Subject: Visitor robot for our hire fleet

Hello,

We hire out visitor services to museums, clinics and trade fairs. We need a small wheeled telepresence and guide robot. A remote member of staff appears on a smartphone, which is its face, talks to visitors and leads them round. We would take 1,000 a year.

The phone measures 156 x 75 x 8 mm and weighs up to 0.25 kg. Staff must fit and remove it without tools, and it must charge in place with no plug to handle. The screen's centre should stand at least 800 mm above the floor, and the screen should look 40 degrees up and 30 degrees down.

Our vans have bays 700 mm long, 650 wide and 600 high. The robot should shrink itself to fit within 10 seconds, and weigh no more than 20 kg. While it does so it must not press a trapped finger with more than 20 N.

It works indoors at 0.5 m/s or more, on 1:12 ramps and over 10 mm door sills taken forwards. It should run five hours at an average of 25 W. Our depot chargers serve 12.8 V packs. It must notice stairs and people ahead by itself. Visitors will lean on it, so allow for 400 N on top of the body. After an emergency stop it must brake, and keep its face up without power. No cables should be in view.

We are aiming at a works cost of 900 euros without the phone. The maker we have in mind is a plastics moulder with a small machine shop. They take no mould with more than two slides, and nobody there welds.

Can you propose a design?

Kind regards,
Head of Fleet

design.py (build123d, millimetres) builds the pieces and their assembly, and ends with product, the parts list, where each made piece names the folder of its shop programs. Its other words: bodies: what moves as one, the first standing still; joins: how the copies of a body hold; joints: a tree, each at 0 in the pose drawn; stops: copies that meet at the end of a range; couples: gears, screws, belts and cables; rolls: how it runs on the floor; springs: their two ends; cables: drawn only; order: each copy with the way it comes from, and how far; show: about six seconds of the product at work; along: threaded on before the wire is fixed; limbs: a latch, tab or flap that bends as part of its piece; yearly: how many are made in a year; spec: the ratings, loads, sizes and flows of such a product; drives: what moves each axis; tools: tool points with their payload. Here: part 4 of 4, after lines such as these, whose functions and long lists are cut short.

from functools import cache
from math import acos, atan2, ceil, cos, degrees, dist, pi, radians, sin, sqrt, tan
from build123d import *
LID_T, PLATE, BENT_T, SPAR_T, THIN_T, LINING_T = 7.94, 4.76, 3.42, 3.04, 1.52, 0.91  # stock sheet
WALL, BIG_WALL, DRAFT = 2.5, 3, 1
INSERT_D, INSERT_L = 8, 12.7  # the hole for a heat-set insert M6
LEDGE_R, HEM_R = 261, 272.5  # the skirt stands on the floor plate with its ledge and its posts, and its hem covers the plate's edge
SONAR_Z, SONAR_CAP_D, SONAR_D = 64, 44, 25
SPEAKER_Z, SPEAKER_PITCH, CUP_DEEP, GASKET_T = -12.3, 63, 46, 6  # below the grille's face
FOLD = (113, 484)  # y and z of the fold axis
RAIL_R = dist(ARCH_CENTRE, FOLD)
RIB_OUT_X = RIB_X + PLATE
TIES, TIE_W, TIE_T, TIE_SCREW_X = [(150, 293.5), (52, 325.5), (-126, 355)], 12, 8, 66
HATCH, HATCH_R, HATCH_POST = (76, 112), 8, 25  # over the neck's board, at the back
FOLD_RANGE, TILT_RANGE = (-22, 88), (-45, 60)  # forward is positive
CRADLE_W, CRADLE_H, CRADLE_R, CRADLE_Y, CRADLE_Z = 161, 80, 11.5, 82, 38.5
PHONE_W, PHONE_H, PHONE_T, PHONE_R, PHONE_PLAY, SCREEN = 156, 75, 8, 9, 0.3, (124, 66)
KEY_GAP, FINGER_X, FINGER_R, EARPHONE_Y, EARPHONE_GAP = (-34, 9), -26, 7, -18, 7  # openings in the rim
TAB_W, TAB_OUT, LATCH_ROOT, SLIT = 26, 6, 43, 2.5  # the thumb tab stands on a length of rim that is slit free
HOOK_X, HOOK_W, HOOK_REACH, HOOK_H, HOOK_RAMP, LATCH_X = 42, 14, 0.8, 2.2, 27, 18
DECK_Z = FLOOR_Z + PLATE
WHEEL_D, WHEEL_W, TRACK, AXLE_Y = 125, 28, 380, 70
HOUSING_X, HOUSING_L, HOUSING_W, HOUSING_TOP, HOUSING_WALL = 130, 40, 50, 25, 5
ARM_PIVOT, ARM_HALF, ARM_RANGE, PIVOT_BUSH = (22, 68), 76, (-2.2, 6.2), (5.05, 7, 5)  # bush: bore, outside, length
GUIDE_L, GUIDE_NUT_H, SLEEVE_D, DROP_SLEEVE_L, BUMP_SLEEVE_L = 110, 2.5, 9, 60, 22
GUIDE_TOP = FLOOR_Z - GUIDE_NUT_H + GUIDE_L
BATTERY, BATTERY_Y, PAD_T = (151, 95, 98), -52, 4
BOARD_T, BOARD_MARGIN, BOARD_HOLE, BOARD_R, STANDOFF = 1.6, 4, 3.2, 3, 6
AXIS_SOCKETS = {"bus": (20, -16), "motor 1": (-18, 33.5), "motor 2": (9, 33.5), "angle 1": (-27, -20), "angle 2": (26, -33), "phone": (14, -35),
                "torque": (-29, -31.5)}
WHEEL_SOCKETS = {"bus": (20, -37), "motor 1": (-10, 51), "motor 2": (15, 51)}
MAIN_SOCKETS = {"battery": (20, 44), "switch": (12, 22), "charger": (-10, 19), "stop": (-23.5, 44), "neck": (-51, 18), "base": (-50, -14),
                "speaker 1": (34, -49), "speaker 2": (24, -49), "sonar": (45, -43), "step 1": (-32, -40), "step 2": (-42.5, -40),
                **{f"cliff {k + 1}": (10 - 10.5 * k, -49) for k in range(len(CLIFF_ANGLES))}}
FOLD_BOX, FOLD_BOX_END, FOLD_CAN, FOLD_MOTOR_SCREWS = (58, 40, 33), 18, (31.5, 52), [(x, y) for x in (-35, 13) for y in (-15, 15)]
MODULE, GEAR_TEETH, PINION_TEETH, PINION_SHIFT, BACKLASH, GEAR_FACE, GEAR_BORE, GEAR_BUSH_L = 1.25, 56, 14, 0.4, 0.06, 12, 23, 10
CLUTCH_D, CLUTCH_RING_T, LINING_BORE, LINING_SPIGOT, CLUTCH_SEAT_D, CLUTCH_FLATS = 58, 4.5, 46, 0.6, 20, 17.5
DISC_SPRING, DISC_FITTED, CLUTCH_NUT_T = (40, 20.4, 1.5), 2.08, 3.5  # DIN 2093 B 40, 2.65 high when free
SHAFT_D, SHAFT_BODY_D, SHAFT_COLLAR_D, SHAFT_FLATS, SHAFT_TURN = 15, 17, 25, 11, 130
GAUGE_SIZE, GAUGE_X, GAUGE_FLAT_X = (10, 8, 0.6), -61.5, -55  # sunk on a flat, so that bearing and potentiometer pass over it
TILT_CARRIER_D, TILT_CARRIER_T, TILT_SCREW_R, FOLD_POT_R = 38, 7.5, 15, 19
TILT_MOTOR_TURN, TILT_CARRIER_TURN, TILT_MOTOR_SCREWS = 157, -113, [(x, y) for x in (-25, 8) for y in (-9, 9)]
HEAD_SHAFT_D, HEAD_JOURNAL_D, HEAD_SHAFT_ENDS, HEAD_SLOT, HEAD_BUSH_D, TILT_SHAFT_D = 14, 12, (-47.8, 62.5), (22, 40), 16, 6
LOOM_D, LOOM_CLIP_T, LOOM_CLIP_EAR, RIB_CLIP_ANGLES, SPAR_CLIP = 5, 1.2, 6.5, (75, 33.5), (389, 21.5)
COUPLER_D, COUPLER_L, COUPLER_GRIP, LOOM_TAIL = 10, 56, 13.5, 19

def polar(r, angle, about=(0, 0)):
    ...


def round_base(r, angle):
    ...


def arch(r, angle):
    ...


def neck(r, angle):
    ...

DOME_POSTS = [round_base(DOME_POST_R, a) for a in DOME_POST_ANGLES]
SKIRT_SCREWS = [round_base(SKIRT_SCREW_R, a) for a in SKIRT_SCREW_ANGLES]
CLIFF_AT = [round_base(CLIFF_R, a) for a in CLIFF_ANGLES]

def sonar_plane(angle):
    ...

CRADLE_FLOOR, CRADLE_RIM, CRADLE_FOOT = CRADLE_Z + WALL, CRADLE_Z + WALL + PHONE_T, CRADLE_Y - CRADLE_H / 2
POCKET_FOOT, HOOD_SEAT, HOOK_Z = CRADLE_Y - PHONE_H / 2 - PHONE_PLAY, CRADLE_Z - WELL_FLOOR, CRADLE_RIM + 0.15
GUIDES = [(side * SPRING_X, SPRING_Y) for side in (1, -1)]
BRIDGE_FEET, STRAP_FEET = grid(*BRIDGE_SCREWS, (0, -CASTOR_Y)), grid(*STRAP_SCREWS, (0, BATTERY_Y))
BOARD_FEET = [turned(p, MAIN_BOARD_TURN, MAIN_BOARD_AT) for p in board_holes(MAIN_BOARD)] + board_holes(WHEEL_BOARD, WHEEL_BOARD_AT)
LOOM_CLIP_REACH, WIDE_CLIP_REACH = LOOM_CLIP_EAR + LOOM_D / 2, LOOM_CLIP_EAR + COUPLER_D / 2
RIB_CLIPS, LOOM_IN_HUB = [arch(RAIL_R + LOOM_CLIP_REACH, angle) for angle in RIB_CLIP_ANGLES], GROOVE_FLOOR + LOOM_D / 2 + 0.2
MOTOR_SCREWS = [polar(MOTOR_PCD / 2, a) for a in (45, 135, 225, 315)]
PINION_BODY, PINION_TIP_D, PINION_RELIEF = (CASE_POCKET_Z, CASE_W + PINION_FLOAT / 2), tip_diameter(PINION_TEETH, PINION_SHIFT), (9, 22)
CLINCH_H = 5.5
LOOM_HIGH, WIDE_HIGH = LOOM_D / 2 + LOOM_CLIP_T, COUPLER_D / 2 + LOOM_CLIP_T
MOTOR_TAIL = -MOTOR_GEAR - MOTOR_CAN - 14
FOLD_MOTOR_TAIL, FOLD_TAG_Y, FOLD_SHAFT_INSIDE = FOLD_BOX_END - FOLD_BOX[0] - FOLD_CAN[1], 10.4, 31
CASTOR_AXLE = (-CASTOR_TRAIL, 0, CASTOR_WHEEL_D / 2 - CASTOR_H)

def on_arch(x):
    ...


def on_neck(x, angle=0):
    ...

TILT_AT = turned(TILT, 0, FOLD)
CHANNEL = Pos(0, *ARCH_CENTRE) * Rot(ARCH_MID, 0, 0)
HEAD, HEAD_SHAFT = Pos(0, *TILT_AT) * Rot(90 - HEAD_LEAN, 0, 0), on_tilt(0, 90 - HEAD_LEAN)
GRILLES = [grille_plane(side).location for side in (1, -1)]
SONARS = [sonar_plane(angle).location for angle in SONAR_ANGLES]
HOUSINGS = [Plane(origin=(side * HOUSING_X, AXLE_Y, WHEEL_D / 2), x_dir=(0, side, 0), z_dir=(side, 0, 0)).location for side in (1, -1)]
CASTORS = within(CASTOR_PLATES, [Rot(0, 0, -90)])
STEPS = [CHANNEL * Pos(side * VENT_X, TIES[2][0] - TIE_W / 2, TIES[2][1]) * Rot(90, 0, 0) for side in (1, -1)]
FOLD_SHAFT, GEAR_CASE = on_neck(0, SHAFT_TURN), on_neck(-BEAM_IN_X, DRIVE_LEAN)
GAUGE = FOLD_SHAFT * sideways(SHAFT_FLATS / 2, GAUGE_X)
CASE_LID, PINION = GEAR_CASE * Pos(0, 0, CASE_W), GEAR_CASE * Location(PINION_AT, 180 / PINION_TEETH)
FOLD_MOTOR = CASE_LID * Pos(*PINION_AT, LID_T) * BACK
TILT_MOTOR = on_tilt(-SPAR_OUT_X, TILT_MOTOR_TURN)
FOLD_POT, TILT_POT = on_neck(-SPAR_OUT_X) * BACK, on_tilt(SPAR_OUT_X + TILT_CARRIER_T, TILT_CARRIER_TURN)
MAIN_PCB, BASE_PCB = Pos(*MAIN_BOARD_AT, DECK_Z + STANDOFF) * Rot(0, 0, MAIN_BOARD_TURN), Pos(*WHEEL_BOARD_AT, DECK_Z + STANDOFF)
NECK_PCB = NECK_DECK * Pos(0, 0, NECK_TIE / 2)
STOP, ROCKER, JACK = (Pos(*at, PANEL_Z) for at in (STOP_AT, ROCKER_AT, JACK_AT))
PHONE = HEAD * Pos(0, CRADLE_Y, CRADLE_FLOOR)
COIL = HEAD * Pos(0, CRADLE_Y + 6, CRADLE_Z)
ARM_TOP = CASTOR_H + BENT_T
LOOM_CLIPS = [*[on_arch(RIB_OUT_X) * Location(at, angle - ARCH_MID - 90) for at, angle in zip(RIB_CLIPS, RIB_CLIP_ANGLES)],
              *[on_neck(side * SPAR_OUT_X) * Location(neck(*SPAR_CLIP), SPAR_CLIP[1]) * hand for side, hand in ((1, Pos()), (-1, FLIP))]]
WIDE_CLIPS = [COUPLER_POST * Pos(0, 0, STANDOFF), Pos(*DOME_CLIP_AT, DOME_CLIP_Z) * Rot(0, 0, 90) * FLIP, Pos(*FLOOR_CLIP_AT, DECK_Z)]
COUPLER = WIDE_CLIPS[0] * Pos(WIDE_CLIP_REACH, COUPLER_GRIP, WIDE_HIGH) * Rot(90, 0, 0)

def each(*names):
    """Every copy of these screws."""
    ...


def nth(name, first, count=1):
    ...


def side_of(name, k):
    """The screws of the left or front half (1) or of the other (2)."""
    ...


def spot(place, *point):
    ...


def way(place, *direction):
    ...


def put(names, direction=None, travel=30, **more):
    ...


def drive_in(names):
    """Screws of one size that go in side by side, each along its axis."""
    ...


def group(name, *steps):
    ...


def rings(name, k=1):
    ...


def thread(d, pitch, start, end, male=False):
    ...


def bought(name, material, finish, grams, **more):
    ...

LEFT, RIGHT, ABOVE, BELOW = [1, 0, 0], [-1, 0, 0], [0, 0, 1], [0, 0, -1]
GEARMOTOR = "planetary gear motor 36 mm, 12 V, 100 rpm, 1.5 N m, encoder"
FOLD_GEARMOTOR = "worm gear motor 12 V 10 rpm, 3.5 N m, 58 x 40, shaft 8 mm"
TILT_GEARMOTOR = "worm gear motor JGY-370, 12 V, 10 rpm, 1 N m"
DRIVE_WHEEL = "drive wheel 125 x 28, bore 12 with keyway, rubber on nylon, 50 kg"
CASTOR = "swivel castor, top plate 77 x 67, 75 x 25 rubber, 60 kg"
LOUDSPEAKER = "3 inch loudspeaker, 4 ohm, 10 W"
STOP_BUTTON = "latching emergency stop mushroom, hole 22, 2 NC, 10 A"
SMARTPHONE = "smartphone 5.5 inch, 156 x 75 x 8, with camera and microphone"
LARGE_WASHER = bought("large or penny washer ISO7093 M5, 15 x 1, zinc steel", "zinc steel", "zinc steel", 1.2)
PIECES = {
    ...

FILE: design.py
    **{f"{name} bearing {ring} ring": {"bought": f"BEARING {size}"} for ring in ("inner", "outer")
       for name, size in (("Axle", 6805), ("Fold", 6902), ("Pinion", 6802), ("Tilt", 6801))},
    "Wheel gearbox": bought(GEARMOTOR, "steel and zinc", "steel", 182, threads=[thread(3, 0.5, (*p, 0), (*p, -7)) for p in MOTOR_SCREWS]),
    "Wheel motor": bought(GEARMOTOR, "zinc steel", "zinc steel", 227),
    "Wheel motor shaft": bought(GEARMOTOR, "steel C45", "steel", 11),
    "Fold gearbox": bought(FOLD_GEARMOTOR, "steel and zinc", "zinc", 230, threads=[thread(4, 0.7, (*p, 0), (*p, -6)) for p in FOLD_MOTOR_SCREWS]),
    "Fold motor": bought(FOLD_GEARMOTOR, "zinc steel", "zinc steel", 160),
    "Fold motor tags": bought(FOLD_GEARMOTOR, "brass", "brass", 0.22),
    "Fold motor shaft": bought(FOLD_GEARMOTOR, "steel C45", "steel", 17.9),
    "Tilt gearbox": bought(TILT_GEARMOTOR, "steel and zinc", "zinc", 95, threads=[thread(3, 0.5, (*p, 0), (*p, -5.5)) for p in TILT_MOTOR_SCREWS]),
    "Tilt motor": bought(TILT_GEARMOTOR, "zinc steel", "zinc steel", 52),
    "Tilt motor shaft": bought(TILT_GEARMOTOR, "steel C45", "steel", 8.6),
    **{f"{name} potentiometer{part}": bought(f"hollow-shaft potentiometer 10 k, bore {bore}", "PA6", finish, grams)
       for name, bore in (("Fold", SHAFT_D), ("Tilt", HEAD_JOURNAL_D)) for part, finish, grams in (("", "black plastic", 6), (" rotor", "white plastic", 1))},
    "Wheel centre": bought(DRIVE_WHEEL, "PA6", "black plastic", 95),
    "Tyre": bought(DRIVE_WHEEL, "rubber", "black rubber", 130),
    "Castor plate": bought(CASTOR, "zinc steel", "zinc steel", 153),
    "Castor fork": bought(CASTOR, "zinc steel", "zinc steel", 194),
    "Castor wheel": bought(CASTOR, "rubber", "grey", 92),
    "Speaker": bought(LOUDSPEAKER, "zinc steel", "zinc steel", 174),
    "Speaker cone": bought(LOUDSPEAKER, "paper", "black", 3, flexible=True),
    "Stop button body": bought(STOP_BUTTON, "PA6", "yellow plastic", 14, threads=[thread(22, 1.5, (0, 0, -13), (0, 0, -0.5), True)]),
    "Stop button head": bought(STOP_BUTTON, "PA6", "red plastic", 14),
    "Stop button nut": bought(STOP_BUTTON, "PA6", "grey plastic", 4, threads=[thread(22, 1.5, (0, 0, -WALL - 6), (0, 0, -WALL))]),
    "Stop button contacts": bought(STOP_BUTTON, "PA6", "grey plastic", 17),
    "Main switch": bought("round rocker switch, hole 20, on-off, 10 A 250 V", "PA6", "black plastic", 5),
    "Charging jack": {"bought": "JACK 5.5x2.1"},
    "Jack nut": {"bought": "ISO4035 M8x1"},
    "Battery": bought("LiFePO4 battery 12.8 V 15 Ah, 151 x 95 x 98, with protection and thermistor", "ABS", "black plastic", 1700),
    "Ultrasonic sensor": bought("ultrasonic distance sensor 5 V with 3.3 V serial bus, snap-in, hole 25", "ABS", "black plastic", 14),
    "Cliff sensor": bought("infrared cliff sensor 3.3 V", "ABS", "black plastic", 4),
    "Step sensor": bought("laser time-of-flight distance sensor 3.3 V, beam 2 degrees, 100 readings a second", "ABS", "black plastic", 3),
    "Charging coil": bought("Qi charging coil module 5 V 5 W", "ferrite", "dark grey", 14),
    "Phone": bought(SMARTPHONE, "aluminium and glass", "black", 150),
    "Phone display": bought(SMARTPHONE, "glass", "#1e8fe6", 20),
    "Wheel key": bought("parallel key DIN6885 A 4 x 4 x 20, steel C45", "steel C45", "steel", 2.4),
    "Disc spring": bought("Belleville spring washer DIN 2093 B 40, 2.65 high when free", "spring steel", "blackened steel", 11),
    "Clutch nut": bought("slotted ring or lock nut M20x1, 4 slots, 27 x 3.5", "zinc steel", "zinc steel", 7,
                         threads=[thread(CLUTCH_SEAT_D, 1, (0, 0, 0), (0, 0, CLUTCH_NUT_T))]),
    "Gear bush": bought("wrapped plain bush 20 x 23 x 10, steel and PTFE", "steel", "steel", 7.5),
    "Head bush": bought("polymer plain bush 14 x 16 x 3", "PA6", "dark grey plastic", 0.2),
    "Tolerance ring": bought("tolerance ring, waved spring strip, bore 11, groove 9.5 x 8, slips at 1.3 N m", "stainless spring steel 301", "steel", 0.4, flexible=True),
    "Lid dowel": {"bought": "ISO2338 4x12"},
    "Wave washer": bought("wave spring washer for bearing 6001, 27.6 x 23 x 0.3, 40 N", "spring steel", "bright steel", 0.43, flexible=True),  # 3.4 high when free
    "Shim ring": bought("shim ring DIN 988, 20 x 28 x 0.5", "steel", "steel", 1.2),
    "Torque gauge": bought("full-bridge torsion strain gauge 1000 ohm, 10 x 8, sealed, with lead", "polyimide", "orange plastic", 0.1),
    "Wheel washer": LARGE_WASHER,
    "Spring washer": LARGE_WASHER,
    "Fold shaft washer": bought("heavy washer DIN 7349 M5, 15 x 2, zinc steel", "zinc steel", "zinc steel", 2.4),
    "Pivot shoulder screw, thread lock": bought("shoulder screw 5 x 6, M4, 12.9", "alloy steel 42CrMo4", "blackened steel", 3.5,
                                   threads=[thread(4, 0.7, (0, 0, -2), (0, 0, -8), True)]),
    "Standoff": bought("male-female hexagon standoff M3 x 6 + 4, 5.5 across flats, brass", "brass", "brass", 1.3,
                       threads=[thread(3, 0.5, (0, 0, 0), (0, 0, -4), True), thread(3, 0.5, (0, 0, STANDOFF), (0, 0, 1.5))]),
    "Hatch standoff": bought("brass pillar M3, 25 long, with a stud of 6, 5.5 across flats", "brass", "brass", 5.5,
                             threads=[thread(3, 0.5, (0, 0, 0), (0, 0, -6), True), thread(3, 0.5, (0, 0, HATCH_POST), (0, 0, HATCH_POST - 7))]),
    "Stop sleeve": bought("nylon spacer sleeve 9 x 60, push fit on M5", "PA6", "white plastic", 3),
    "Bump sleeve": bought("rubber buffer sleeve 9 x 22, push fit on M5", "rubber", "black rubber", 1.2),
    "Pivot bush": bought("polymer plain bush 5 x 7 x 5", "PA6", "dark grey plastic", 0.1),
    "Wide clip": bought("nylon P-clip for a cable of 10, hole 3.4", "PA6", "black plastic", 0.9),
    "Loom coupler": bought("M8 circular plug and socket, 6 poles, 2 A, moulded on their cables", "PA6", "black plastic", 8),
    "Loom clip": bought("nylon P-clip for a cable of 5, hole 3.4", "PA6", "black plastic", 0.6),
    "Grommet": bought("nylon snap bushing, hole 20, bore 16, for a plate of 3", "PA6", "black plastic", 1.6),
    "Stop buffer": bought("polyurethane buffer sleeve 12 x 8 x 14, 60 Shore D", "rubber PU", "black rubber", 1),
    "Stop pin": bought("hardened dowel pin ISO 8734, 6 m6 x 45, 60 HRC", "hardened steel", "steel", 10),
    "Clinch nut": bought("self-clinching nut M8, for a hole of 10.5", "zinc steel", "zinc steel", 3.7, threads=[thread(8, 1.25, (0, 0, -1.4), (0, 0, CLINCH_H))]),
    "Guide lock nut": {"bought": "ISO4035 M5"},
    "Skirt washer": {"bought": "DIN137 M4"},
    "Compression limiter": bought("headed and knurled compression limiter sleeve for M6, 8 x 6.6 x 3", "zinc steel", "zinc steel", 0.7),
    "Dome insert": bought("knurled brass heat-set insert M6, 12.7 long, for a hole of 8", "brass", "brass", 2.6,
                          threads=[thread(6, 1, (0, 0, 0), (0, 0, -INSERT_L))]),
}


def wheel_body(k):
    names = ("Wheel motor shaft", "Axle", "Wheel key", "Wheel centre", "Tyre", "Wheel washer", "Wheel screw, thread lock")
    return [f"{name}-{k}" for name in names] + nth("Axle bearing inner ring", 2 * k - 1, 2)


def firsts(*names):
    return [f"{name}-1" for name in names]


BODIES = {
    "frame": ["Floor plate-1"],
    "left wheel": wheel_body(1),
    "right wheel": wheel_body(2),
    "castor arm": ["Castor arm-1", "Castor plate-2"] + nth("Clinch nut", 5, 4) + nth("Pivot bush", 1, 2) + side_of("Castor screw, thread lock", 2),
    "front fork": ["Castor fork-1"],
    "front castor wheel": ["Castor wheel-1"],
    "rear fork": ["Castor fork-2"],
    "rear castor wheel": ["Castor wheel-2"],
    "neck": firsts("Left spar", "Right spar", "Gear case", "Case lid", "Fold gearbox", "Fold motor", "Fold motor tags", "Fold bearing carrier", "Fold potentiometer",
                   "Neck core", "Neck hatch", "Left beam shell", "Right beam shell", "Axis board", "Head bush", "Tilt gearbox",
                   "Tilt motor", "Tilt bearing carrier", "Tilt bearing outer ring", "Tilt potentiometer")
    + nth("Case post", 1, 3) + nth("Stop buffer", 1, 2) + nth("Fold bearing outer ring", 1, 2) + nth("Neck tie", 1, 2) + nth("Beam inlay", 1, 2)
    + nth("Pinion bearing outer ring", 1, 2) + nth("Lid dowel", 1, 2) + nth("Hatch standoff", 1, 4) + nth("Grommet", 1, 2)
    + nth("Loom clip", 3, 2) + nth("Loom clip screw", 3, 2) + firsts("Shim ring", "Wave washer")
    + each("Fold motor screw, thread lock", "Lid screw", "Gear case screw, thread lock", "Case post screw", "Fold carrier screw, thread lock", "Neck tie screw",
           "Hatch screw", "Core screw", "Tilt motor screw", "Tilt carrier screw", "Potentiometer screw", "Beam screw"),
    "pinion": firsts("Pinion", "Fold motor shaft") + nth("Pinion bearing inner ring", 1, 2),
    "head": firsts("Head shaft", "Slip hub", "Tolerance ring", "Tilt motor shaft", "Tilt bearing inner ring", "Tilt potentiometer rotor", "Knuckle front",
                   "Knuckle back", "Cradle", "Head hood", "Charging coil", "Phone", "Phone display") + each("Knuckle screw", "Stalk screw", "Cradle screw", "Hood screw"),
}

JOINS = [
    # the axles' journals are ground k5, and drawn at their nominal size
    *[[f"Axle bearing inner ring-{k}", f"Axle-{(k + 1) // 2}", "press"] for k in (1, 2, 3, 4)],  # the outer rings slide in, and the retainer shuts them in
    ["Fold bearing outer ring-2", "Gear case-1", "press"],
    ["Pinion bearing outer ring-1", "Case lid-1", "press"],
    ["Pinion bearing outer ring-2", "Gear case-1", "press"],
    ["Tilt bearing outer ring-1", "Tilt bearing carrier-1", "press"],
    ["Gear bush-1", "Fold gear-1", "press"],
    ["Head bush-1", "Right spar-1", "press"],
    ["Tolerance ring-1", "Slip hub-1", "press"],
    ["Tolerance ring-1", "Head shaft-1", "press"],
    *[[f"Lid dowel-{k}", "Gear case-1", "press"] for k in (1, 2)],
    ["Wide clip-1", "Loom coupler-1", "clamp"],
    ["Fold potentiometer rotor-1", "Fold shaft-1", "press"],
    ["Tilt potentiometer rotor-1", "Head shaft-1", "press"],
    ["Stop pin-1", "Fold shaft-1", "press"],
    *[[f"Stop buffer-{k}", f"Case post-{k}", "press"] for k in (1, 2)],
    *[[nut, "Castor bridge-1" if k < 4 else "Castor arm-1", "press"] for k, nut in enumerate(nth("Clinch nut", 1, 8))],
    *[[bush, "Castor arm-1", "press"] for bush in nth("Pivot bush", 1, 2)],
    *[[insert, "Dome-1", "press"] for insert in nth("Dome insert", 1, len(DOME_POSTS))],  # knurled, and melted in hot
    *[[limiter, "Skirt-1", "press"] for limiter in nth("Compression limiter", 1, len(DOME_POSTS))],
    *[[sonar, "Skirt-1", "snap"] for sonar in nth("Ultrasonic sensor", 1, len(SONARS))],
    *[[f"{sleeve}-{k}", f"Spring guide screw-{k}", "press"] for sleeve in ("Stop sleeve", "Bump sleeve") for k in (1, 2)],
    ["Grommet-1", "Left spar-1", "snap"],
    ["Grommet-2", "Right spar-1", "snap"],
    ["Main switch-1", "Dome-1", "snap"],
    ["Phone-1", "Cradle-1", "snap"],
    ["Charging coil-1", "Cradle-1", "glue"],
    ["Battery pad-1", "Battery strap-1", "glue"],
    ["Loom ring-1", "Left rail shell-1", "glue"],
    ["Torque gauge-1", "Fold shaft-1", "glue"],
    *[[f"{cover}-{k}", f"{side} {shell}-1", "snap"] for k, side in ((1, "Left"), (2, "Right"))
      for cover, shell in (("Rail inset", "rail cap"), ("Beam inlay", "beam shell"))],
]


def hinge(name, on, moves, at, axis=LEFT, **more):
    return {"name": name, "type": "hinge", "on": on, "moves": moves, "at": list(at), "axis": axis, **more}


JOINTS = [
    hinge("left wheel", "frame", "left wheel", (TRACK / 2, AXLE_Y, WHEEL_D / 2)),
    hinge("right wheel", "frame", "right wheel", (-TRACK / 2, AXLE_Y, WHEEL_D / 2)),
    hinge("castor arm", "frame", "castor arm", (0, *ARM_PIVOT), range=list(ARM_RANGE), lifted=True),  # it drops only where the floor falls away
    hinge("front swivel", "frame", "front fork", spot(CASTORS[0], 0, 0, -6), ABOVE),
    hinge("front castor wheel", "front fork", "front castor wheel", spot(CASTORS[0], *CASTOR_AXLE)),
    hinge("rear swivel", "castor arm", "rear fork", spot(CASTORS[1], 0, 0, -6), ABOVE),
    hinge("rear castor wheel", "rear fork", "rear castor wheel", spot(CASTORS[1], *CASTOR_AXLE)),
    hinge("neck fold", "frame", "neck", (0, *FOLD), range=list(FOLD_RANGE)),
    hinge("pinion", "neck", "pinion", spot(PINION, 0, 0, sum(PINION_BODY) / 2)),
    # with the neck folded past 80, the controller ends this range at 20, which keeps the cradle 15 off the channel's step
    hinge("head tilt", "neck", "head", (0, *TILT_AT), range=list(TILT_RANGE)),
]


def wheel_steps(k):
    out, back = way(HOUSINGS[k - 1], 0, 0, 1), way(HOUSINGS[k - 1], 0, 0, -1)
    return [
        group(f"axle {k}", put(f"Axle-{k}"), put(rings("Axle bearing", 2 * k - 1), back), put(rings("Axle bearing", 2 * k), out, 50)),
        group(f"wheel drive {k}", put(f"Axle housing-{k}"), put([f"Wheel {part}-{k}" for part in ("gearbox", "motor", "motor shaft")], back),
              drive_in(side_of("Wheel motor screw, thread lock", k)), put(f"@axle {k}", out, 45),
              put(f"Bearing retainer-{k}", out, 40), drive_in(side_of("Retainer screw", k)), put(f"Wheel key-{k}", ABOVE),
              put([f"Wheel centre-{k}", f"Tyre-{k}"], out, 35), put(f"Wheel washer-{k}", out), drive_in([f"Wheel screw, thread lock-{k}"])),
        put(f"@wheel drive {k}", ABOVE, 60), drive_in(side_of("Housing screw", k)), put(f"Wheel guard-{k}", ABOVE, 100)]


def castor_steps(k, carrier):
    return group(f"castor {k}", put(carrier), put(nth("Clinch nut", 4 * k - 3, 4), ABOVE),
                 put([f"Castor {part}-{k}" for part in ("plate", "fork", "wheel")], BELOW), drive_in(side_of("Castor screw, thread lock", k)))


def guide_steps(k):
    travel = GUIDE_L + 5
    return [group(f"guide {k}", put(f"Spring guide screw-{k}"), put(f"Spring washer-{k}", BELOW, travel), put(f"Bump sleeve-{k}", BELOW, travel)),
            put(f"@guide {k}", ABOVE, travel)]


def rail_steps(k, side, out, back):
    return group(f"rail {k}", put(f"Rail rib-{k}"), put(f"Foot bar-{k}", out), drive_in(side_of("Rib screw", k)),
                 put(f"{side} rail shell-1", back), drive_in(side_of("Rail shell screw", k)))


def cap_steps(k, side, out):
    return [put(f"{side} rail cap-1", out), drive_in(side_of("Rail cap screw", k)), drive_in(side_of("Rail middle screw", k))]


def hub_steps(k, out):
    return [put(f"Pivot hub-{k}", out, 60), drive_in(side_of("Hub screw, thread lock", k)), put(f"Fold shaft washer-{k}", out, 45),
            drive_in(side_of("Fold shaft screw, thread lock", k)), put(f"Rail inset-{k}", out)]


def beam_steps(k, side, out):
    return [put(f"{side} beam shell-1", out, 65), drive_in(side_of("Beam screw", k)), put(f"Beam inlay-{k}", out)]


def speaker_steps(k):
    out, back = way(GRILLES[k - 1], 0, 0, 1), way(GRILLES[k - 1], 0, 0, -1)
    return [put(f"Grille-{k}", out), put(f"Speaker gasket-{k}", back), put([f"Speaker-{k}", f"Speaker cone-{k}"], back),
            put(f"Speaker cup-{k}", back, 45), drive_in(side_of("Speaker screw", k))]


PHONE_SWING = 15
SCREEN_OUT, SCREEN_BACK, HATCH_OUT = way(HEAD, 0, 0, 1), way(HEAD, 0, 0, -1), way(NECK_PCB, 0, 0, 1)

ORDER = [
    put("Floor plate-1"),
    *wheel_steps(1), *wheel_steps(2), drive_in(each("Guard screw")),
    castor_steps(1, "Castor bridge-1"), put("@castor 1", ABOVE, 50), drive_in(each("Bridge screw")),
    group("castor arm", castor_steps(2, "Castor arm-1"), put("@castor 2"), put("Pivot bush-1", LEFT), put("Pivot bush-2", RIGHT), put("Pivot block-1", BELOW),
          put("Pivot shoulder screw, thread lock-1", LEFT, 16), put("Pivot shoulder screw, thread lock-2", RIGHT, 16)),
    put(nth("Stop sleeve", 1, 2), ABOVE), put("@castor arm", ABOVE, 110), drive_in(each("Pivot block screw")),
    put(nth("Castor spring", 1, 2), ABOVE), *guide_steps(1), *guide_steps(2), put(nth("Guide lock nut", 1, 2), BELOW),
    put(nth("Standoff", 1, len(BOARD_FEET)), ABOVE), put(["Main board-1", "Wheel board-1"], ABOVE), drive_in(each("Board screw")),
    put(nth("Cliff sensor", 1, len(CLIFF_AT)), ABOVE), drive_in(each("Cliff sensor screw")), put("Wide clip-3", ABOVE), drive_in(["Loom clip screw-6"]),
    group("strap", put("Battery strap-1"), put("Battery pad-1", BELOW, 110)), put("Battery-1", ABOVE), put("@strap", ABOVE, 110), drive_in(each("Strap screw")),
    group("skirt", put("Skirt-1"), put(nth("Compression limiter", 1, len(DOME_POSTS)), BELOW, 70)), put("@skirt", ABOVE, 125),
    put(nth("Skirt washer", 1, len(SKIRT_SCREWS)), ABOVE), drive_in(each("Skirt screw")),
    *[put(f"Ultrasonic sensor-{k + 1}", way(place, 0, 0, 1)) for k, place in enumerate(SONARS)],
    group("fold gear", put("Fold gear-1"), put("Gear bush-1", LEFT)),
    group("fold shaft", put("Fold shaft-1"), put("Torque gauge-1", way(GAUGE, 0, 0, 1)), *[put(name, LEFT, 140) for name in (
        "Clutch ring-1", "Clutch lining-1", "@fold gear", "Clutch lining-2", "Clutch ring-2", "Disc spring-1", "Clutch nut-1", "Clutch nut-2")]),
    group("case lid", put("Case lid-1"), put(rings("Pinion bearing", 1), RIGHT), put("Pinion-1", RIGHT),
          put(firsts("Fold gearbox", "Fold motor", "Fold motor tags", "Fold motor shaft"), LEFT), drive_in(each("Fold motor screw, thread lock"))),
    group("fold drive", put("Gear case-1"), put(rings("Fold bearing", 2), LEFT, 45), put(rings("Pinion bearing", 2), LEFT, 45), put(nth("Lid dowel", 1, 2), LEFT),
          put("@fold shaft", LEFT, 100), put("@case lid", LEFT, 145), drive_in(each("Lid screw")), put("Stop pin-1", way(FOLD_SHAFT, -1, 0, 0), 25)),
    group("slip hub", put("Slip hub-1"), put("Tolerance ring-1", LEFT)),
    group("head shaft", put("Head shaft-1"), put("@slip hub", RIGHT)),
    group("left spar", put("Left spar-1"), put("Grommet-1", LEFT),
          group("fold carrier", put("Fold bearing carrier-1"), put("Wave washer-1", RIGHT), put("Shim ring-1", RIGHT), put(rings("Fold bearing", 1), RIGHT)),
          put("@fold carrier", RIGHT), drive_in(each("Fold carrier screw, thread lock")),
          group("tilt carrier", put("Tilt bearing carrier-1"), put(rings("Tilt bearing"), RIGHT)), put("@tilt carrier", LEFT), drive_in(each("Tilt carrier screw"))),
    group("cradle", put("Cradle-1"), put("Charging coil-1", SCREEN_BACK)),
    group("neck", put("Right spar-1"), put("Grommet-2", RIGHT), put("Head bush-1", LEFT),
          put(firsts("Tilt gearbox", "Tilt motor", "Tilt motor shaft"), RIGHT), drive_in(each("Tilt motor screw")),
          put("@head shaft", LEFT), put("@fold drive", LEFT, 60), drive_in(each("Gear case screw, thread lock")),
          put(nth("Neck tie", 1, 2), LEFT), drive_in(side_of("Neck tie screw", 2)),
          put(nth("Case post", 1, 3), LEFT, 60), put(nth("Stop buffer", 1, 2), LEFT, 50), put("Neck core-1", LEFT, 150),
          put("@left spar", LEFT, 75), drive_in(each("Case post screw")), drive_in(side_of("Neck tie screw", 1)), drive_in(each("Core screw")),
          put(firsts("Fold potentiometer", "Fold potentiometer rotor"), RIGHT, 55), drive_in(side_of("Potentiometer screw", 1)),
          put(firsts("Tilt potentiometer", "Tilt potentiometer rotor"), LEFT), drive_in(side_of("Potentiometer screw", 2)),
          put("Axis board-1", HATCH_OUT, 50), put(nth("Hatch standoff", 1, 4), HATCH_OUT, 45),
          put("Loom clip-3", LEFT), drive_in(["Loom clip screw-3"]), put("Loom clip-4", RIGHT), drive_in(["Loom clip screw-4"]),
          put("Knuckle front-1", SCREEN_OUT), put("Knuckle back-1", SCREEN_BACK), drive_in(each("Knuckle screw")), drive_in(each("Stalk screw")),
          put("@cradle", SCREEN_OUT), drive_in(each("Cradle screw")), put("Head hood-1", path=[[v * 4 for v in SCREEN_BACK], [v * 80 for v in way(HEAD, 0, 1, 0)]]),
          drive_in(each("Hood screw")),  # all leads are laid and plugged in before the covers close
          put("Neck hatch-1", HATCH_OUT), drive_in(each("Hatch screw")), *beam_steps(1, "Left", LEFT), *beam_steps(2, "Right", RIGHT)),
    rail_steps(1, "Left", LEFT, RIGHT), rail_steps(2, "Right", RIGHT, LEFT),
    group("tower", put("@rail 2"), put(nth("Cross tie", 1, len(TIES)), LEFT), drive_in(side_of("Cross tie screw", 2)),
          put(nth("Step sensor", 1, 2), way(STEPS[0], 0, 0, 1)), drive_in(each("Step sensor screw")),
          put("@rail 1", LEFT, 40), drive_in(side_of("Cross tie screw", 1)), put("Loom ring-1", RIGHT),
          put(nth("Loom clip", 1, 2), LEFT), drive_in(nth("Loom clip screw", 1, 2)), put(f"Standoff-{len(BOARD_FEET) + 1}", LEFT),
          group("coupler", put("Loom coupler-1"), put("Wide clip-1", way(COUPLER, 0, 0, -1))), put("@coupler", LEFT), drive_in(["Loom clip screw-5"]),
          *cap_steps(1, "Left", LEFT), *cap_steps(2, "Right", RIGHT),
          put("Channel panel-1", way(CHANNEL, 0, 0, 1), 150), put("Channel liner-1", way(CHANNEL, 0, 0, -1), 100), drive_in(each("Channel screw"))),
    put("@tower", ABOVE, 100), drive_in(each("Foot bar screw")),
    group("dome", put("Dome-1"), put(nth("Dome insert", 1, len(DOME_POSTS)), BELOW), *speaker_steps(1), *speaker_steps(2),
          put(firsts("Stop button body", "Stop button head"), ABOVE), put("Stop button nut-1", BELOW), put("Stop button contacts-1", BELOW),
          put("Main switch-1", ABOVE), put("Charging jack-1", ABOVE), put("Jack nut-1", BELOW), put("Wide clip-2", BELOW), drive_in(each("Dome clip screw"))),
    put("@dome", [0, 1, 0.35], 400), drive_in(each("Dome screw")),  # its leads are plugged in and clipped while it stands behind the base
    put("Lip-1", [0, -1, 0], 60), put("Lip-2", [0, 1, 0], 60), drive_in(each("Lip screw")),
    put("@neck", ABOVE, 100), *hub_steps(2, RIGHT), *hub_steps(1, LEFT),  # the loom's end is drawn out through the left rib before its hub goes in
    put(firsts("Phone", "Phone display"), way(HEAD * Rot(-PHONE_SWING, 0, 0), 0, -1, 0), 90,
        turn={"at": spot(PHONE, 0, PHONE_H / 2 - HOOK_REACH, PHONE_T), "axis": RIGHT, "angle": PHONE_SWING}),
]


def lead(d, finish, *runs):
    """A cable from runs of (body, corners): straight from corner to corner, and round each at four diameters' radius."""
    corners = [(body, Vector(*p)) for body, points in runs for p in points]
    legs = [b - a for (_, a), (_, b) in zip(corners, corners[1:])]
    wants = [0, *[4 * d * tan(radians(a.get_angle(b)) / 2) for a, b in zip(legs, legs[1:])], 0]
    shares = [min(1, leg.length / max(a + b, 0.01)) for leg, a, b in zip(legs, wants, wants[1:])]
    backs = [0, *[want * min(a, b) for want, a, b in zip(wants[1:], shares, shares[1:])], 0]
    through = []
    for k, leg in enumerate(legs):
        along = leg.normalized()
        for body, at in ((corners[k][0], corners[k][1] + along * backs[k]), (corners[k + 1][0], corners[k + 1][1] - along * backs[k + 1])):
            if not through or dist(at, through[-1][1]) > 1:
                through.append([body, [round(v, 2) for v in at], [round(v, 3) for v in along]])
    return {"d": d, "finish": finish, "through": through}


def socket(board, sockets, name, z, dx=0):
    return spot(board, sockets[name][0] + dx, sockets[name][1], z)


def raised(point, z):
    return (point[0], point[1], z)


def from_main(name, top, level, dx=0):
    """Out of a socket of the main board, and up to a level."""
    start = socket(MAIN_PCB, MAIN_SOCKETS, name, top, dx)
    return [start, raised(start, level)]


def down_to(point, level):
    return [raised(point, level), point]


def into_neck_board(name, top, dx=0):
    return [socket(NECK_PCB, AXIS_SOCKETS, name, z, dx) for z in (PLUG_ROOM, top)]


def in_rail(x, angle):
    return spot(on_arch(x), *arch(RAIL_R, angle), 0)


def in_beam(x, r, *angles):
    return [spot(on_neck(x), *neck(r, angle), 0) for angle in angles]


def through_clip(clip, lane=0):
    return [spot(clip, LOOM_CLIP_REACH + lane, y, LOOM_HIGH) for y in (-12, 12)]


def to_dome(start, lane, end, toward=1):
    """From the main board back to a clip on the floor plate, and in a service loop of 460 to the clip under the dome's roof.
    The clips are 367 apart, 405 with the dome drawn off, and less with the dome standing behind the base."""
    x, z = polar(COUPLER_D / 2 - 2.2, lane, (WIDE_CLIP_REACH, WIDE_HIGH))
    loop = [spot(WIDE_CLIPS[2], x, y, z + up) for y, up in ((-150, 62), (-70, 62), (-30, 0), (30, 0), (30, 110))]
    return [*start, *loop, *[spot(WIDE_CLIPS[1], x, toward * y, z) for y in (28, -28)], *end]


def sonar_link(start, end):
    """Inside the skirt, from one sensor's back to the next one's; it swings out round the corner of a wheel guard."""
    steps = ceil((start - end) / 10)
    angles = [start - 3 + (end - start + 6) * k / steps for k in range(1, steps)]
    ring = [(*round_base(LEDGE_R if GUARD_CORNER[0] < abs(a) < GUARD_CORNER[1] else SONAR_RING_R, a), SONAR_Z + 3) for a in angles]
    first, last = (sonar_plane(angle).location for angle in (start, end))
    return lead(2.5, "black rubber", ("frame", [spot(first, -5, 0, -20), spot(first, -5, 0, -30), *ring, spot(last, 5, 0, -30), spot(last, 5, 0, -20)]))


VH_TOP, XH_TOP, PH_TOP, PLUG_ROOM, SONAR_RING_R = 12.5, 8.6, 7.6, 24, 247.5  # sockets' mouths above a board's underside
SONAR_CHAIN, GUARD_CORNER = (107, 68, 18, 0, -18, -68, -107, -180), (115, 130)
BATTERY_END, LOOM_X = (BATTERY_Y + BATTERY[1] / 2 + 8, DECK_Z + 54), 105
CLIFF_WAYS = [[(156, -30, 96), (156, 110, 96), (150, 195, 80), (70, 240, 80)], [(160, -30, 100), (160, 160, 100)], [(240, -60, 84)],
              [(110, -111, 116), (-120, -111, 116), (-225, -50, 100)], [(110, -106, 120), (-120, -106, 120), (-158, -30, 110), (-158, 160, 100)]]

# Rails and what they feed:
#   battery 12.8 V, 10 A fuse; the jack charges it at 14.6 V, 2 A, through a diode, and the controller doesn't drive while the charger is in
#   motor rail 12.8 V, 8.3 A with every bridge at its limit, through one contact of the stop button and relay K1 (16 A), precharged through 220 ohm:
#     wheel board: wheel motors 1 and 2, each on a bridge limited to 3.2 A, with their encoders on 3.3 V
#     axis board, behind a 2 A resettable fuse: fold motor, limited to 1.2 A, with its current sensed; tilt motor, limited to 0.64 A
#   logic rail 12.8 V, 1.5 A, behind a 2 A resettable fuse and the main switch: main board, wheel board, and the relays' coils through the button's other contact
#     main board 5 V, 2 A: an I2S amplifier for each speaker, and the ring of ultrasonic sensors; 3.3 V: controller, five cliff and two step sensors
#   neck logic rail, 0.8 A from the logic rail or from the charger, so the phone charges with the robot stopped or switched off:
#     axis board 5 V: charging coil; 3.3 V: controller, both potentiometers and the torque gauge
# Stop button, main switch or controller drop two relays on the wheel board, whose rest contacts short the wheel motors and brake them.
# Both worm gearmotors hold by themselves. There is no fan.
# The gauge on the fold shaft reads the neck's torque on the load's side of the worm, 640 times a second. At 0.5 N m more or less than the weight asks
# (4.4 N at the channel's edge) the fold motor backs off. The neck folds only while the robot stands; the motor's current is a second check.
CABLES = [
    *[lead(3, finish, ("frame", [*from_main("battery", VH_TOP, level, dx), (95, y, level), (x, y, BATTERY_END[1]), (x, *BATTERY_END)]))
      for finish, dx, x, y, level in (("black rubber", 2.5, 60, 20, 92), ("red plastic", -2.5, 45, 25, 96))],
    lead(2, "green plastic", ("frame", [(60, *BATTERY_END), (STRAP_FEET[3][0], *BATTERY_END), *down_to((*STRAP_FEET[3], DECK_Z + THIN_T + 2), 55)])),  # bonds the frame
    *[lead(2, "red plastic", ("frame", to_dome(from_main("switch", VH_TOP, 110, dx), lane, down_to(spot(ROCKER, 0, dy, -22), 185 - dy))))
      for dx, dy, lane in ((-2, -3.5, 270), (2, 3.5, 305))],
    *[lead(d, "yellow plastic", ("frame", to_dome(from_main("stop", VH_TOP, 110, dx), lane, down_to(spot(STOP, 0, dy, -47), 155 - dy))))
      for d, dx, dy, lane in ((4.4, 4, -5, 10), (3, -4, 5, 85))],  # two cores to each contact
    lead(3.5, "black rubber", ("frame", to_dome(from_main("charger", XH_TOP, 110), 140, down_to(spot(JACK, 0, 0, -13), 190)))),
    *[lead(2.5, "black rubber", ("frame", to_dome(from_main(f"speaker {k + 1}", PH_TOP, 110), 190 + 40 * k,
                                                  [spot(grille, 0, 28, z) for z in (-80, SPEAKER_Z - 20)], 2 * k - 1)))
      for k, grille in enumerate(GRILLES)],
    lead(6, "grey rubber", ("frame", [*from_main("base", VH_TOP, 116), *down_to(socket(BASE_PCB, WHEEL_SOCKETS, "bus", VH_TOP), 116)])),
    *[lead(3.5, "black rubber",  # out from under the castor arm
           ("frame", [spot(housing, 0, -7, MOTOR_TAIL - 4.5), spot(housing, 0, -7, 2 - HOUSING_X), (side * 2, AXLE_Y + 2 * side, 86), (-100, AXLE_Y + 2 * side, 86),
                      *down_to(socket(BASE_PCB, WHEEL_SOCKETS, name, XH_TOP), 92)]))
      for housing, side, name in zip(HOUSINGS, (1, -1), ("motor 1", "motor 2"))],
    *[lead(2.5, "grey rubber", ("frame", [*from_main(f"cliff {k + 1}", PH_TOP, by[0][2]), *by, *down_to((*at, DECK_Z + 11), by[-1][2])]))
      for k, (at, by) in enumerate(zip(CLIFF_AT, CLIFF_WAYS))],
    *[lead(2.5, "grey rubber", ("frame", [*from_main(f"step {k + 1}", PH_TOP, 126), *[spot(sensor, 5, y, 5) for y in (-90, -5)]])) for k, sensor in enumerate(STEPS)],
    lead(2.5, "black rubber", ("frame", [*from_main("sonar", PH_TOP, 72), (226, -12, 72), spot(SONARS[6], 5, 0, -40), spot(SONARS[6], 5, 0, -20)])),
    *[sonar_link(start, end) for start, end in zip(SONAR_CHAIN, SONAR_CHAIN[1:])],

    lead(LOOM_D, "grey rubber",  # the rail's loom: up the left rail to the coupler
         ("frame", [*from_main("neck", XH_TOP, 80), (LOOM_X, -175, 78), (LOOM_X, -215, 76), in_rail(LOOM_X, 90), in_rail(LOOM_X - 3, 83),
                    *through_clip(LOOM_CLIPS[0]), *[in_rail(RIB_OUT_X + LOOM_HIGH, a) for a in range(65, 40, -10)], *through_clip(LOOM_CLIPS[1]),
                    *[spot(COUPLER, 0, 0, z) for z in (-10, 0)]])),
    lead(LOOM_D, "black rubber",  # the neck's loom: laid in the left hub's groove, round a slack bow and up the left beam; its plug passes shells and rib
         ("frame", [*[spot(COUPLER, 0, 0, COUPLER_L + z) for z in (0, 3.5)],
                    *[spot(FOLD_SHAFT, LOOM_IN_HUB, 0, x) for x in (RIB_OUT_X + STANDOFF + WIDE_HIGH, 62)], spot(FOLD_SHAFT, 40, 0, 62)]),
         ("neck", [spot(on_neck(62), 22, 64, 0), *in_beam(53, 398, 18), *through_clip(LOOM_CLIPS[2]), *in_beam(64, 401, 31, 37),
                   spot(NECK_PCB, 64, -18.5, 24), spot(NECK_PCB, 30, -18.5, 24), socket(NECK_PCB, AXIS_SOCKETS, "bus", XH_TOP)])),
    *[lead(1.6, finish, ("neck", [spot(FOLD_MOTOR, FOLD_MOTOR_TAIL - x, side * FOLD_TAG_Y, -FOLD_BOX[2] / 2) for x in (8, 13)]
                         + [spot(NECK_PCB, -8, 54, PLUG_ROOM + side), *into_neck_board("motor 1", XH_TOP, 1.25 * side)]))
      for side, finish in ((1, "red plastic"), (-1, "black rubber"))],
    *[lead(1.6, finish, ("neck", [spot(TILT_MOTOR, x, side * 8, -12.5) for x in (-70.5, -80)] + in_beam(-60, 392 - 2 * side, 50)
                         + [spot(NECK_PCB, x, -17, 21 - 2 * side) for x in (-60, -30)] + into_neck_board("motor 2", XH_TOP, -1.25 + 1.25 * side)))
      for side, finish in ((1, "red plastic"), (-1, "black rubber"))],
    lead(2, "grey rubber", ("neck", [spot(FOLD_POT, 0, FOLD_POT_R - 1, 3), spot(FOLD_POT, 0, 30, 3), *in_beam(-52, 399, 16), *through_clip(LOOM_CLIPS[3], -1.2),
                                     *in_beam(-58, 401, 30, 37), spot(NECK_PCB, -58, -20, 20), spot(NECK_PCB, -27, -20, 20),
                                     socket(NECK_PCB, AXIS_SOCKETS, "angle 1", PH_TOP)])),
    lead(1.8, "grey rubber",  # the gauge's four cores: round a slack bow and up the right beam
         ("frame", [spot(GAUGE, 0, 0, z) for z in (GAUGE_SIZE[2], 35)]),
         ("neck", [spot(on_neck(GAUGE_X), 22, 64, 0), *in_beam(-52, 400, 17), *through_clip(LOOM_CLIPS[3], 1.2), *in_beam(-61, 401, 30, 37),
                   spot(NECK_PCB, -61, -24, 22), spot(NECK_PCB, -34, -24, 22), *[socket(NECK_PCB, AXIS_SOCKETS, "torque", z) for z in (20, PH_TOP)]])),
    lead(2, "grey rubber", ("neck", [spot(TILT_POT, 0, TILT_SCREW_R - 1, 3), spot(TILT_POT, 0, 30, 3), *in_beam(58, 392, 58, 51), spot(NECK_PCB, 58, -26, 22),
                                     spot(NECK_PCB, 38, -26, 22), spot(NECK_PCB, 26, -33, 21), socket(NECK_PCB, AXIS_SOCKETS, "angle 2", PH_TOP)])),
    lead(2.5, "black rubber",  # the head lead: along the head shaft's axis, where it only twists
         ("neck", [*into_neck_board("phone", PH_TOP)[::-1], spot(NECK_PCB, 34, -22, 16), spot(NECK_PCB, 72, -22, 16), *in_beam(72, 388, 51, 58), (72, *TILT_AT)]),
         ("head", [spot(HEAD, 30, 0, 0), spot(HEAD, 30, 42, 1.2), spot(HEAD, 28, 56, 1.2), spot(HEAD, 28, 75, 1.2), spot(HEAD, 18, 84, 22), spot(COIL, 18, -4, -3.5)])),
]

product = {
    "name": "Folding-neck telepresence robot",
    "yearly": 1000,
    "pieces": PIECES,
    "bodies": BODIES,
    "joins": JOINS,
    "joints": JOINTS,
    "stops": [{"joint": "castor arm", "at": at, "between": ["Castor arm-1", sleeve]} for at, sleeve in zip(ARM_RANGE, firsts("Stop sleeve", "Bump sleeve"))],
    "couples": [{"follows": "pinion", "drive": "neck fold", "ratio": GEAR_TEETH / PINION_TEETH, "between": ["Pinion-1", "Fold gear-1"]}],
    "limbs": [{"name": "phone latch", "of": "Cradle-1", "at": spot(HEAD, LATCH_ROOT, CRADLE_FOOT + 1, CRADLE_FLOOR), "axis": SCREEN_OUT, "range": [0, 4],
               "box": [[KEY_GAP[1] - 1, CRADLE_FOOT - TAB_OUT - 1, CRADLE_Z - 1], [LATCH_ROOT - SLIT, POCKET_FOOT + 2, HOOK_Z + HOOK_H + 1]]}],
    "springs": [{"copy": f"Castor spring-{k + 1}", "from": ["castor arm", [x, y, ARM_TOP]], "to": ["frame", [x, y, GUIDE_TOP - 1]]} for k, (x, y) in enumerate(GUIDES)],
    "drives": [
        # wheels: the bridge's limit of 3.2 A sets the peak
        {"joint": "left wheel", "by": ["Wheel gearbox-1", "Wheel motor shaft-1"], "rated": 1.5, "peak": 2.5, "speed": 600},
        {"joint": "right wheel", "by": ["Wheel gearbox-2", "Wheel motor shaft-2"], "rated": 1.5, "peak": 2.5, "speed": 600},
        # neck and head: the clutches set the peaks
        {"joint": "neck fold", "by": ["Fold gearbox-1", "Fold motor shaft-1"], "rated": 10, "peak": 12, "speed": 15},
        {"joint": "head tilt", "by": ["Tilt gearbox-1", "Tilt motor shaft-1"], "rated": 1, "peak": 1.3, "speed": 60},
    ],
    "tools": [{"on": "Cradle-1", "at": spot(PHONE, 0, 0, 0), "payload_kg": 0.25}],
    "rolls": {"along": [0, -1, 0], "wheels": [["left wheel", "Tyre-1"], ["right wheel", "Tyre-2"],
                                              ["front castor wheel", "Castor wheel-1"], ["rear castor wheel", "Castor wheel-2"]]},
    "cables": CABLES,
    "order": ORDER,
    "show": [
        {"move": {"roll": 450}, "seconds": 1.5},
        {"move": {"neck fold": -20, "head tilt": -12}, "seconds": 1.5},
        {"move": {"head tilt": 35}, "seconds": 0.8},
        {"move": {"head tilt": 0}, "seconds": 0.7},
        {"move": {"neck fold": 85, "head tilt": -45, "roll": 150}, "seconds": 3},
        {"move": {"neck fold": 0, "head tilt": 0, "roll": 0}, "seconds": 2.5},
    ],
    "spec": {"size": [565, 565, 955], "grams": 17300, "volts": 12.8, "watts": 25, "run_hours": 5,  # the mass is an estimate
             "loads": [{"on": "Dome-1", "newtons": 400, "way": BELOW, "at": [140, 40, 320]}]},  # someone leans on a lobe
}
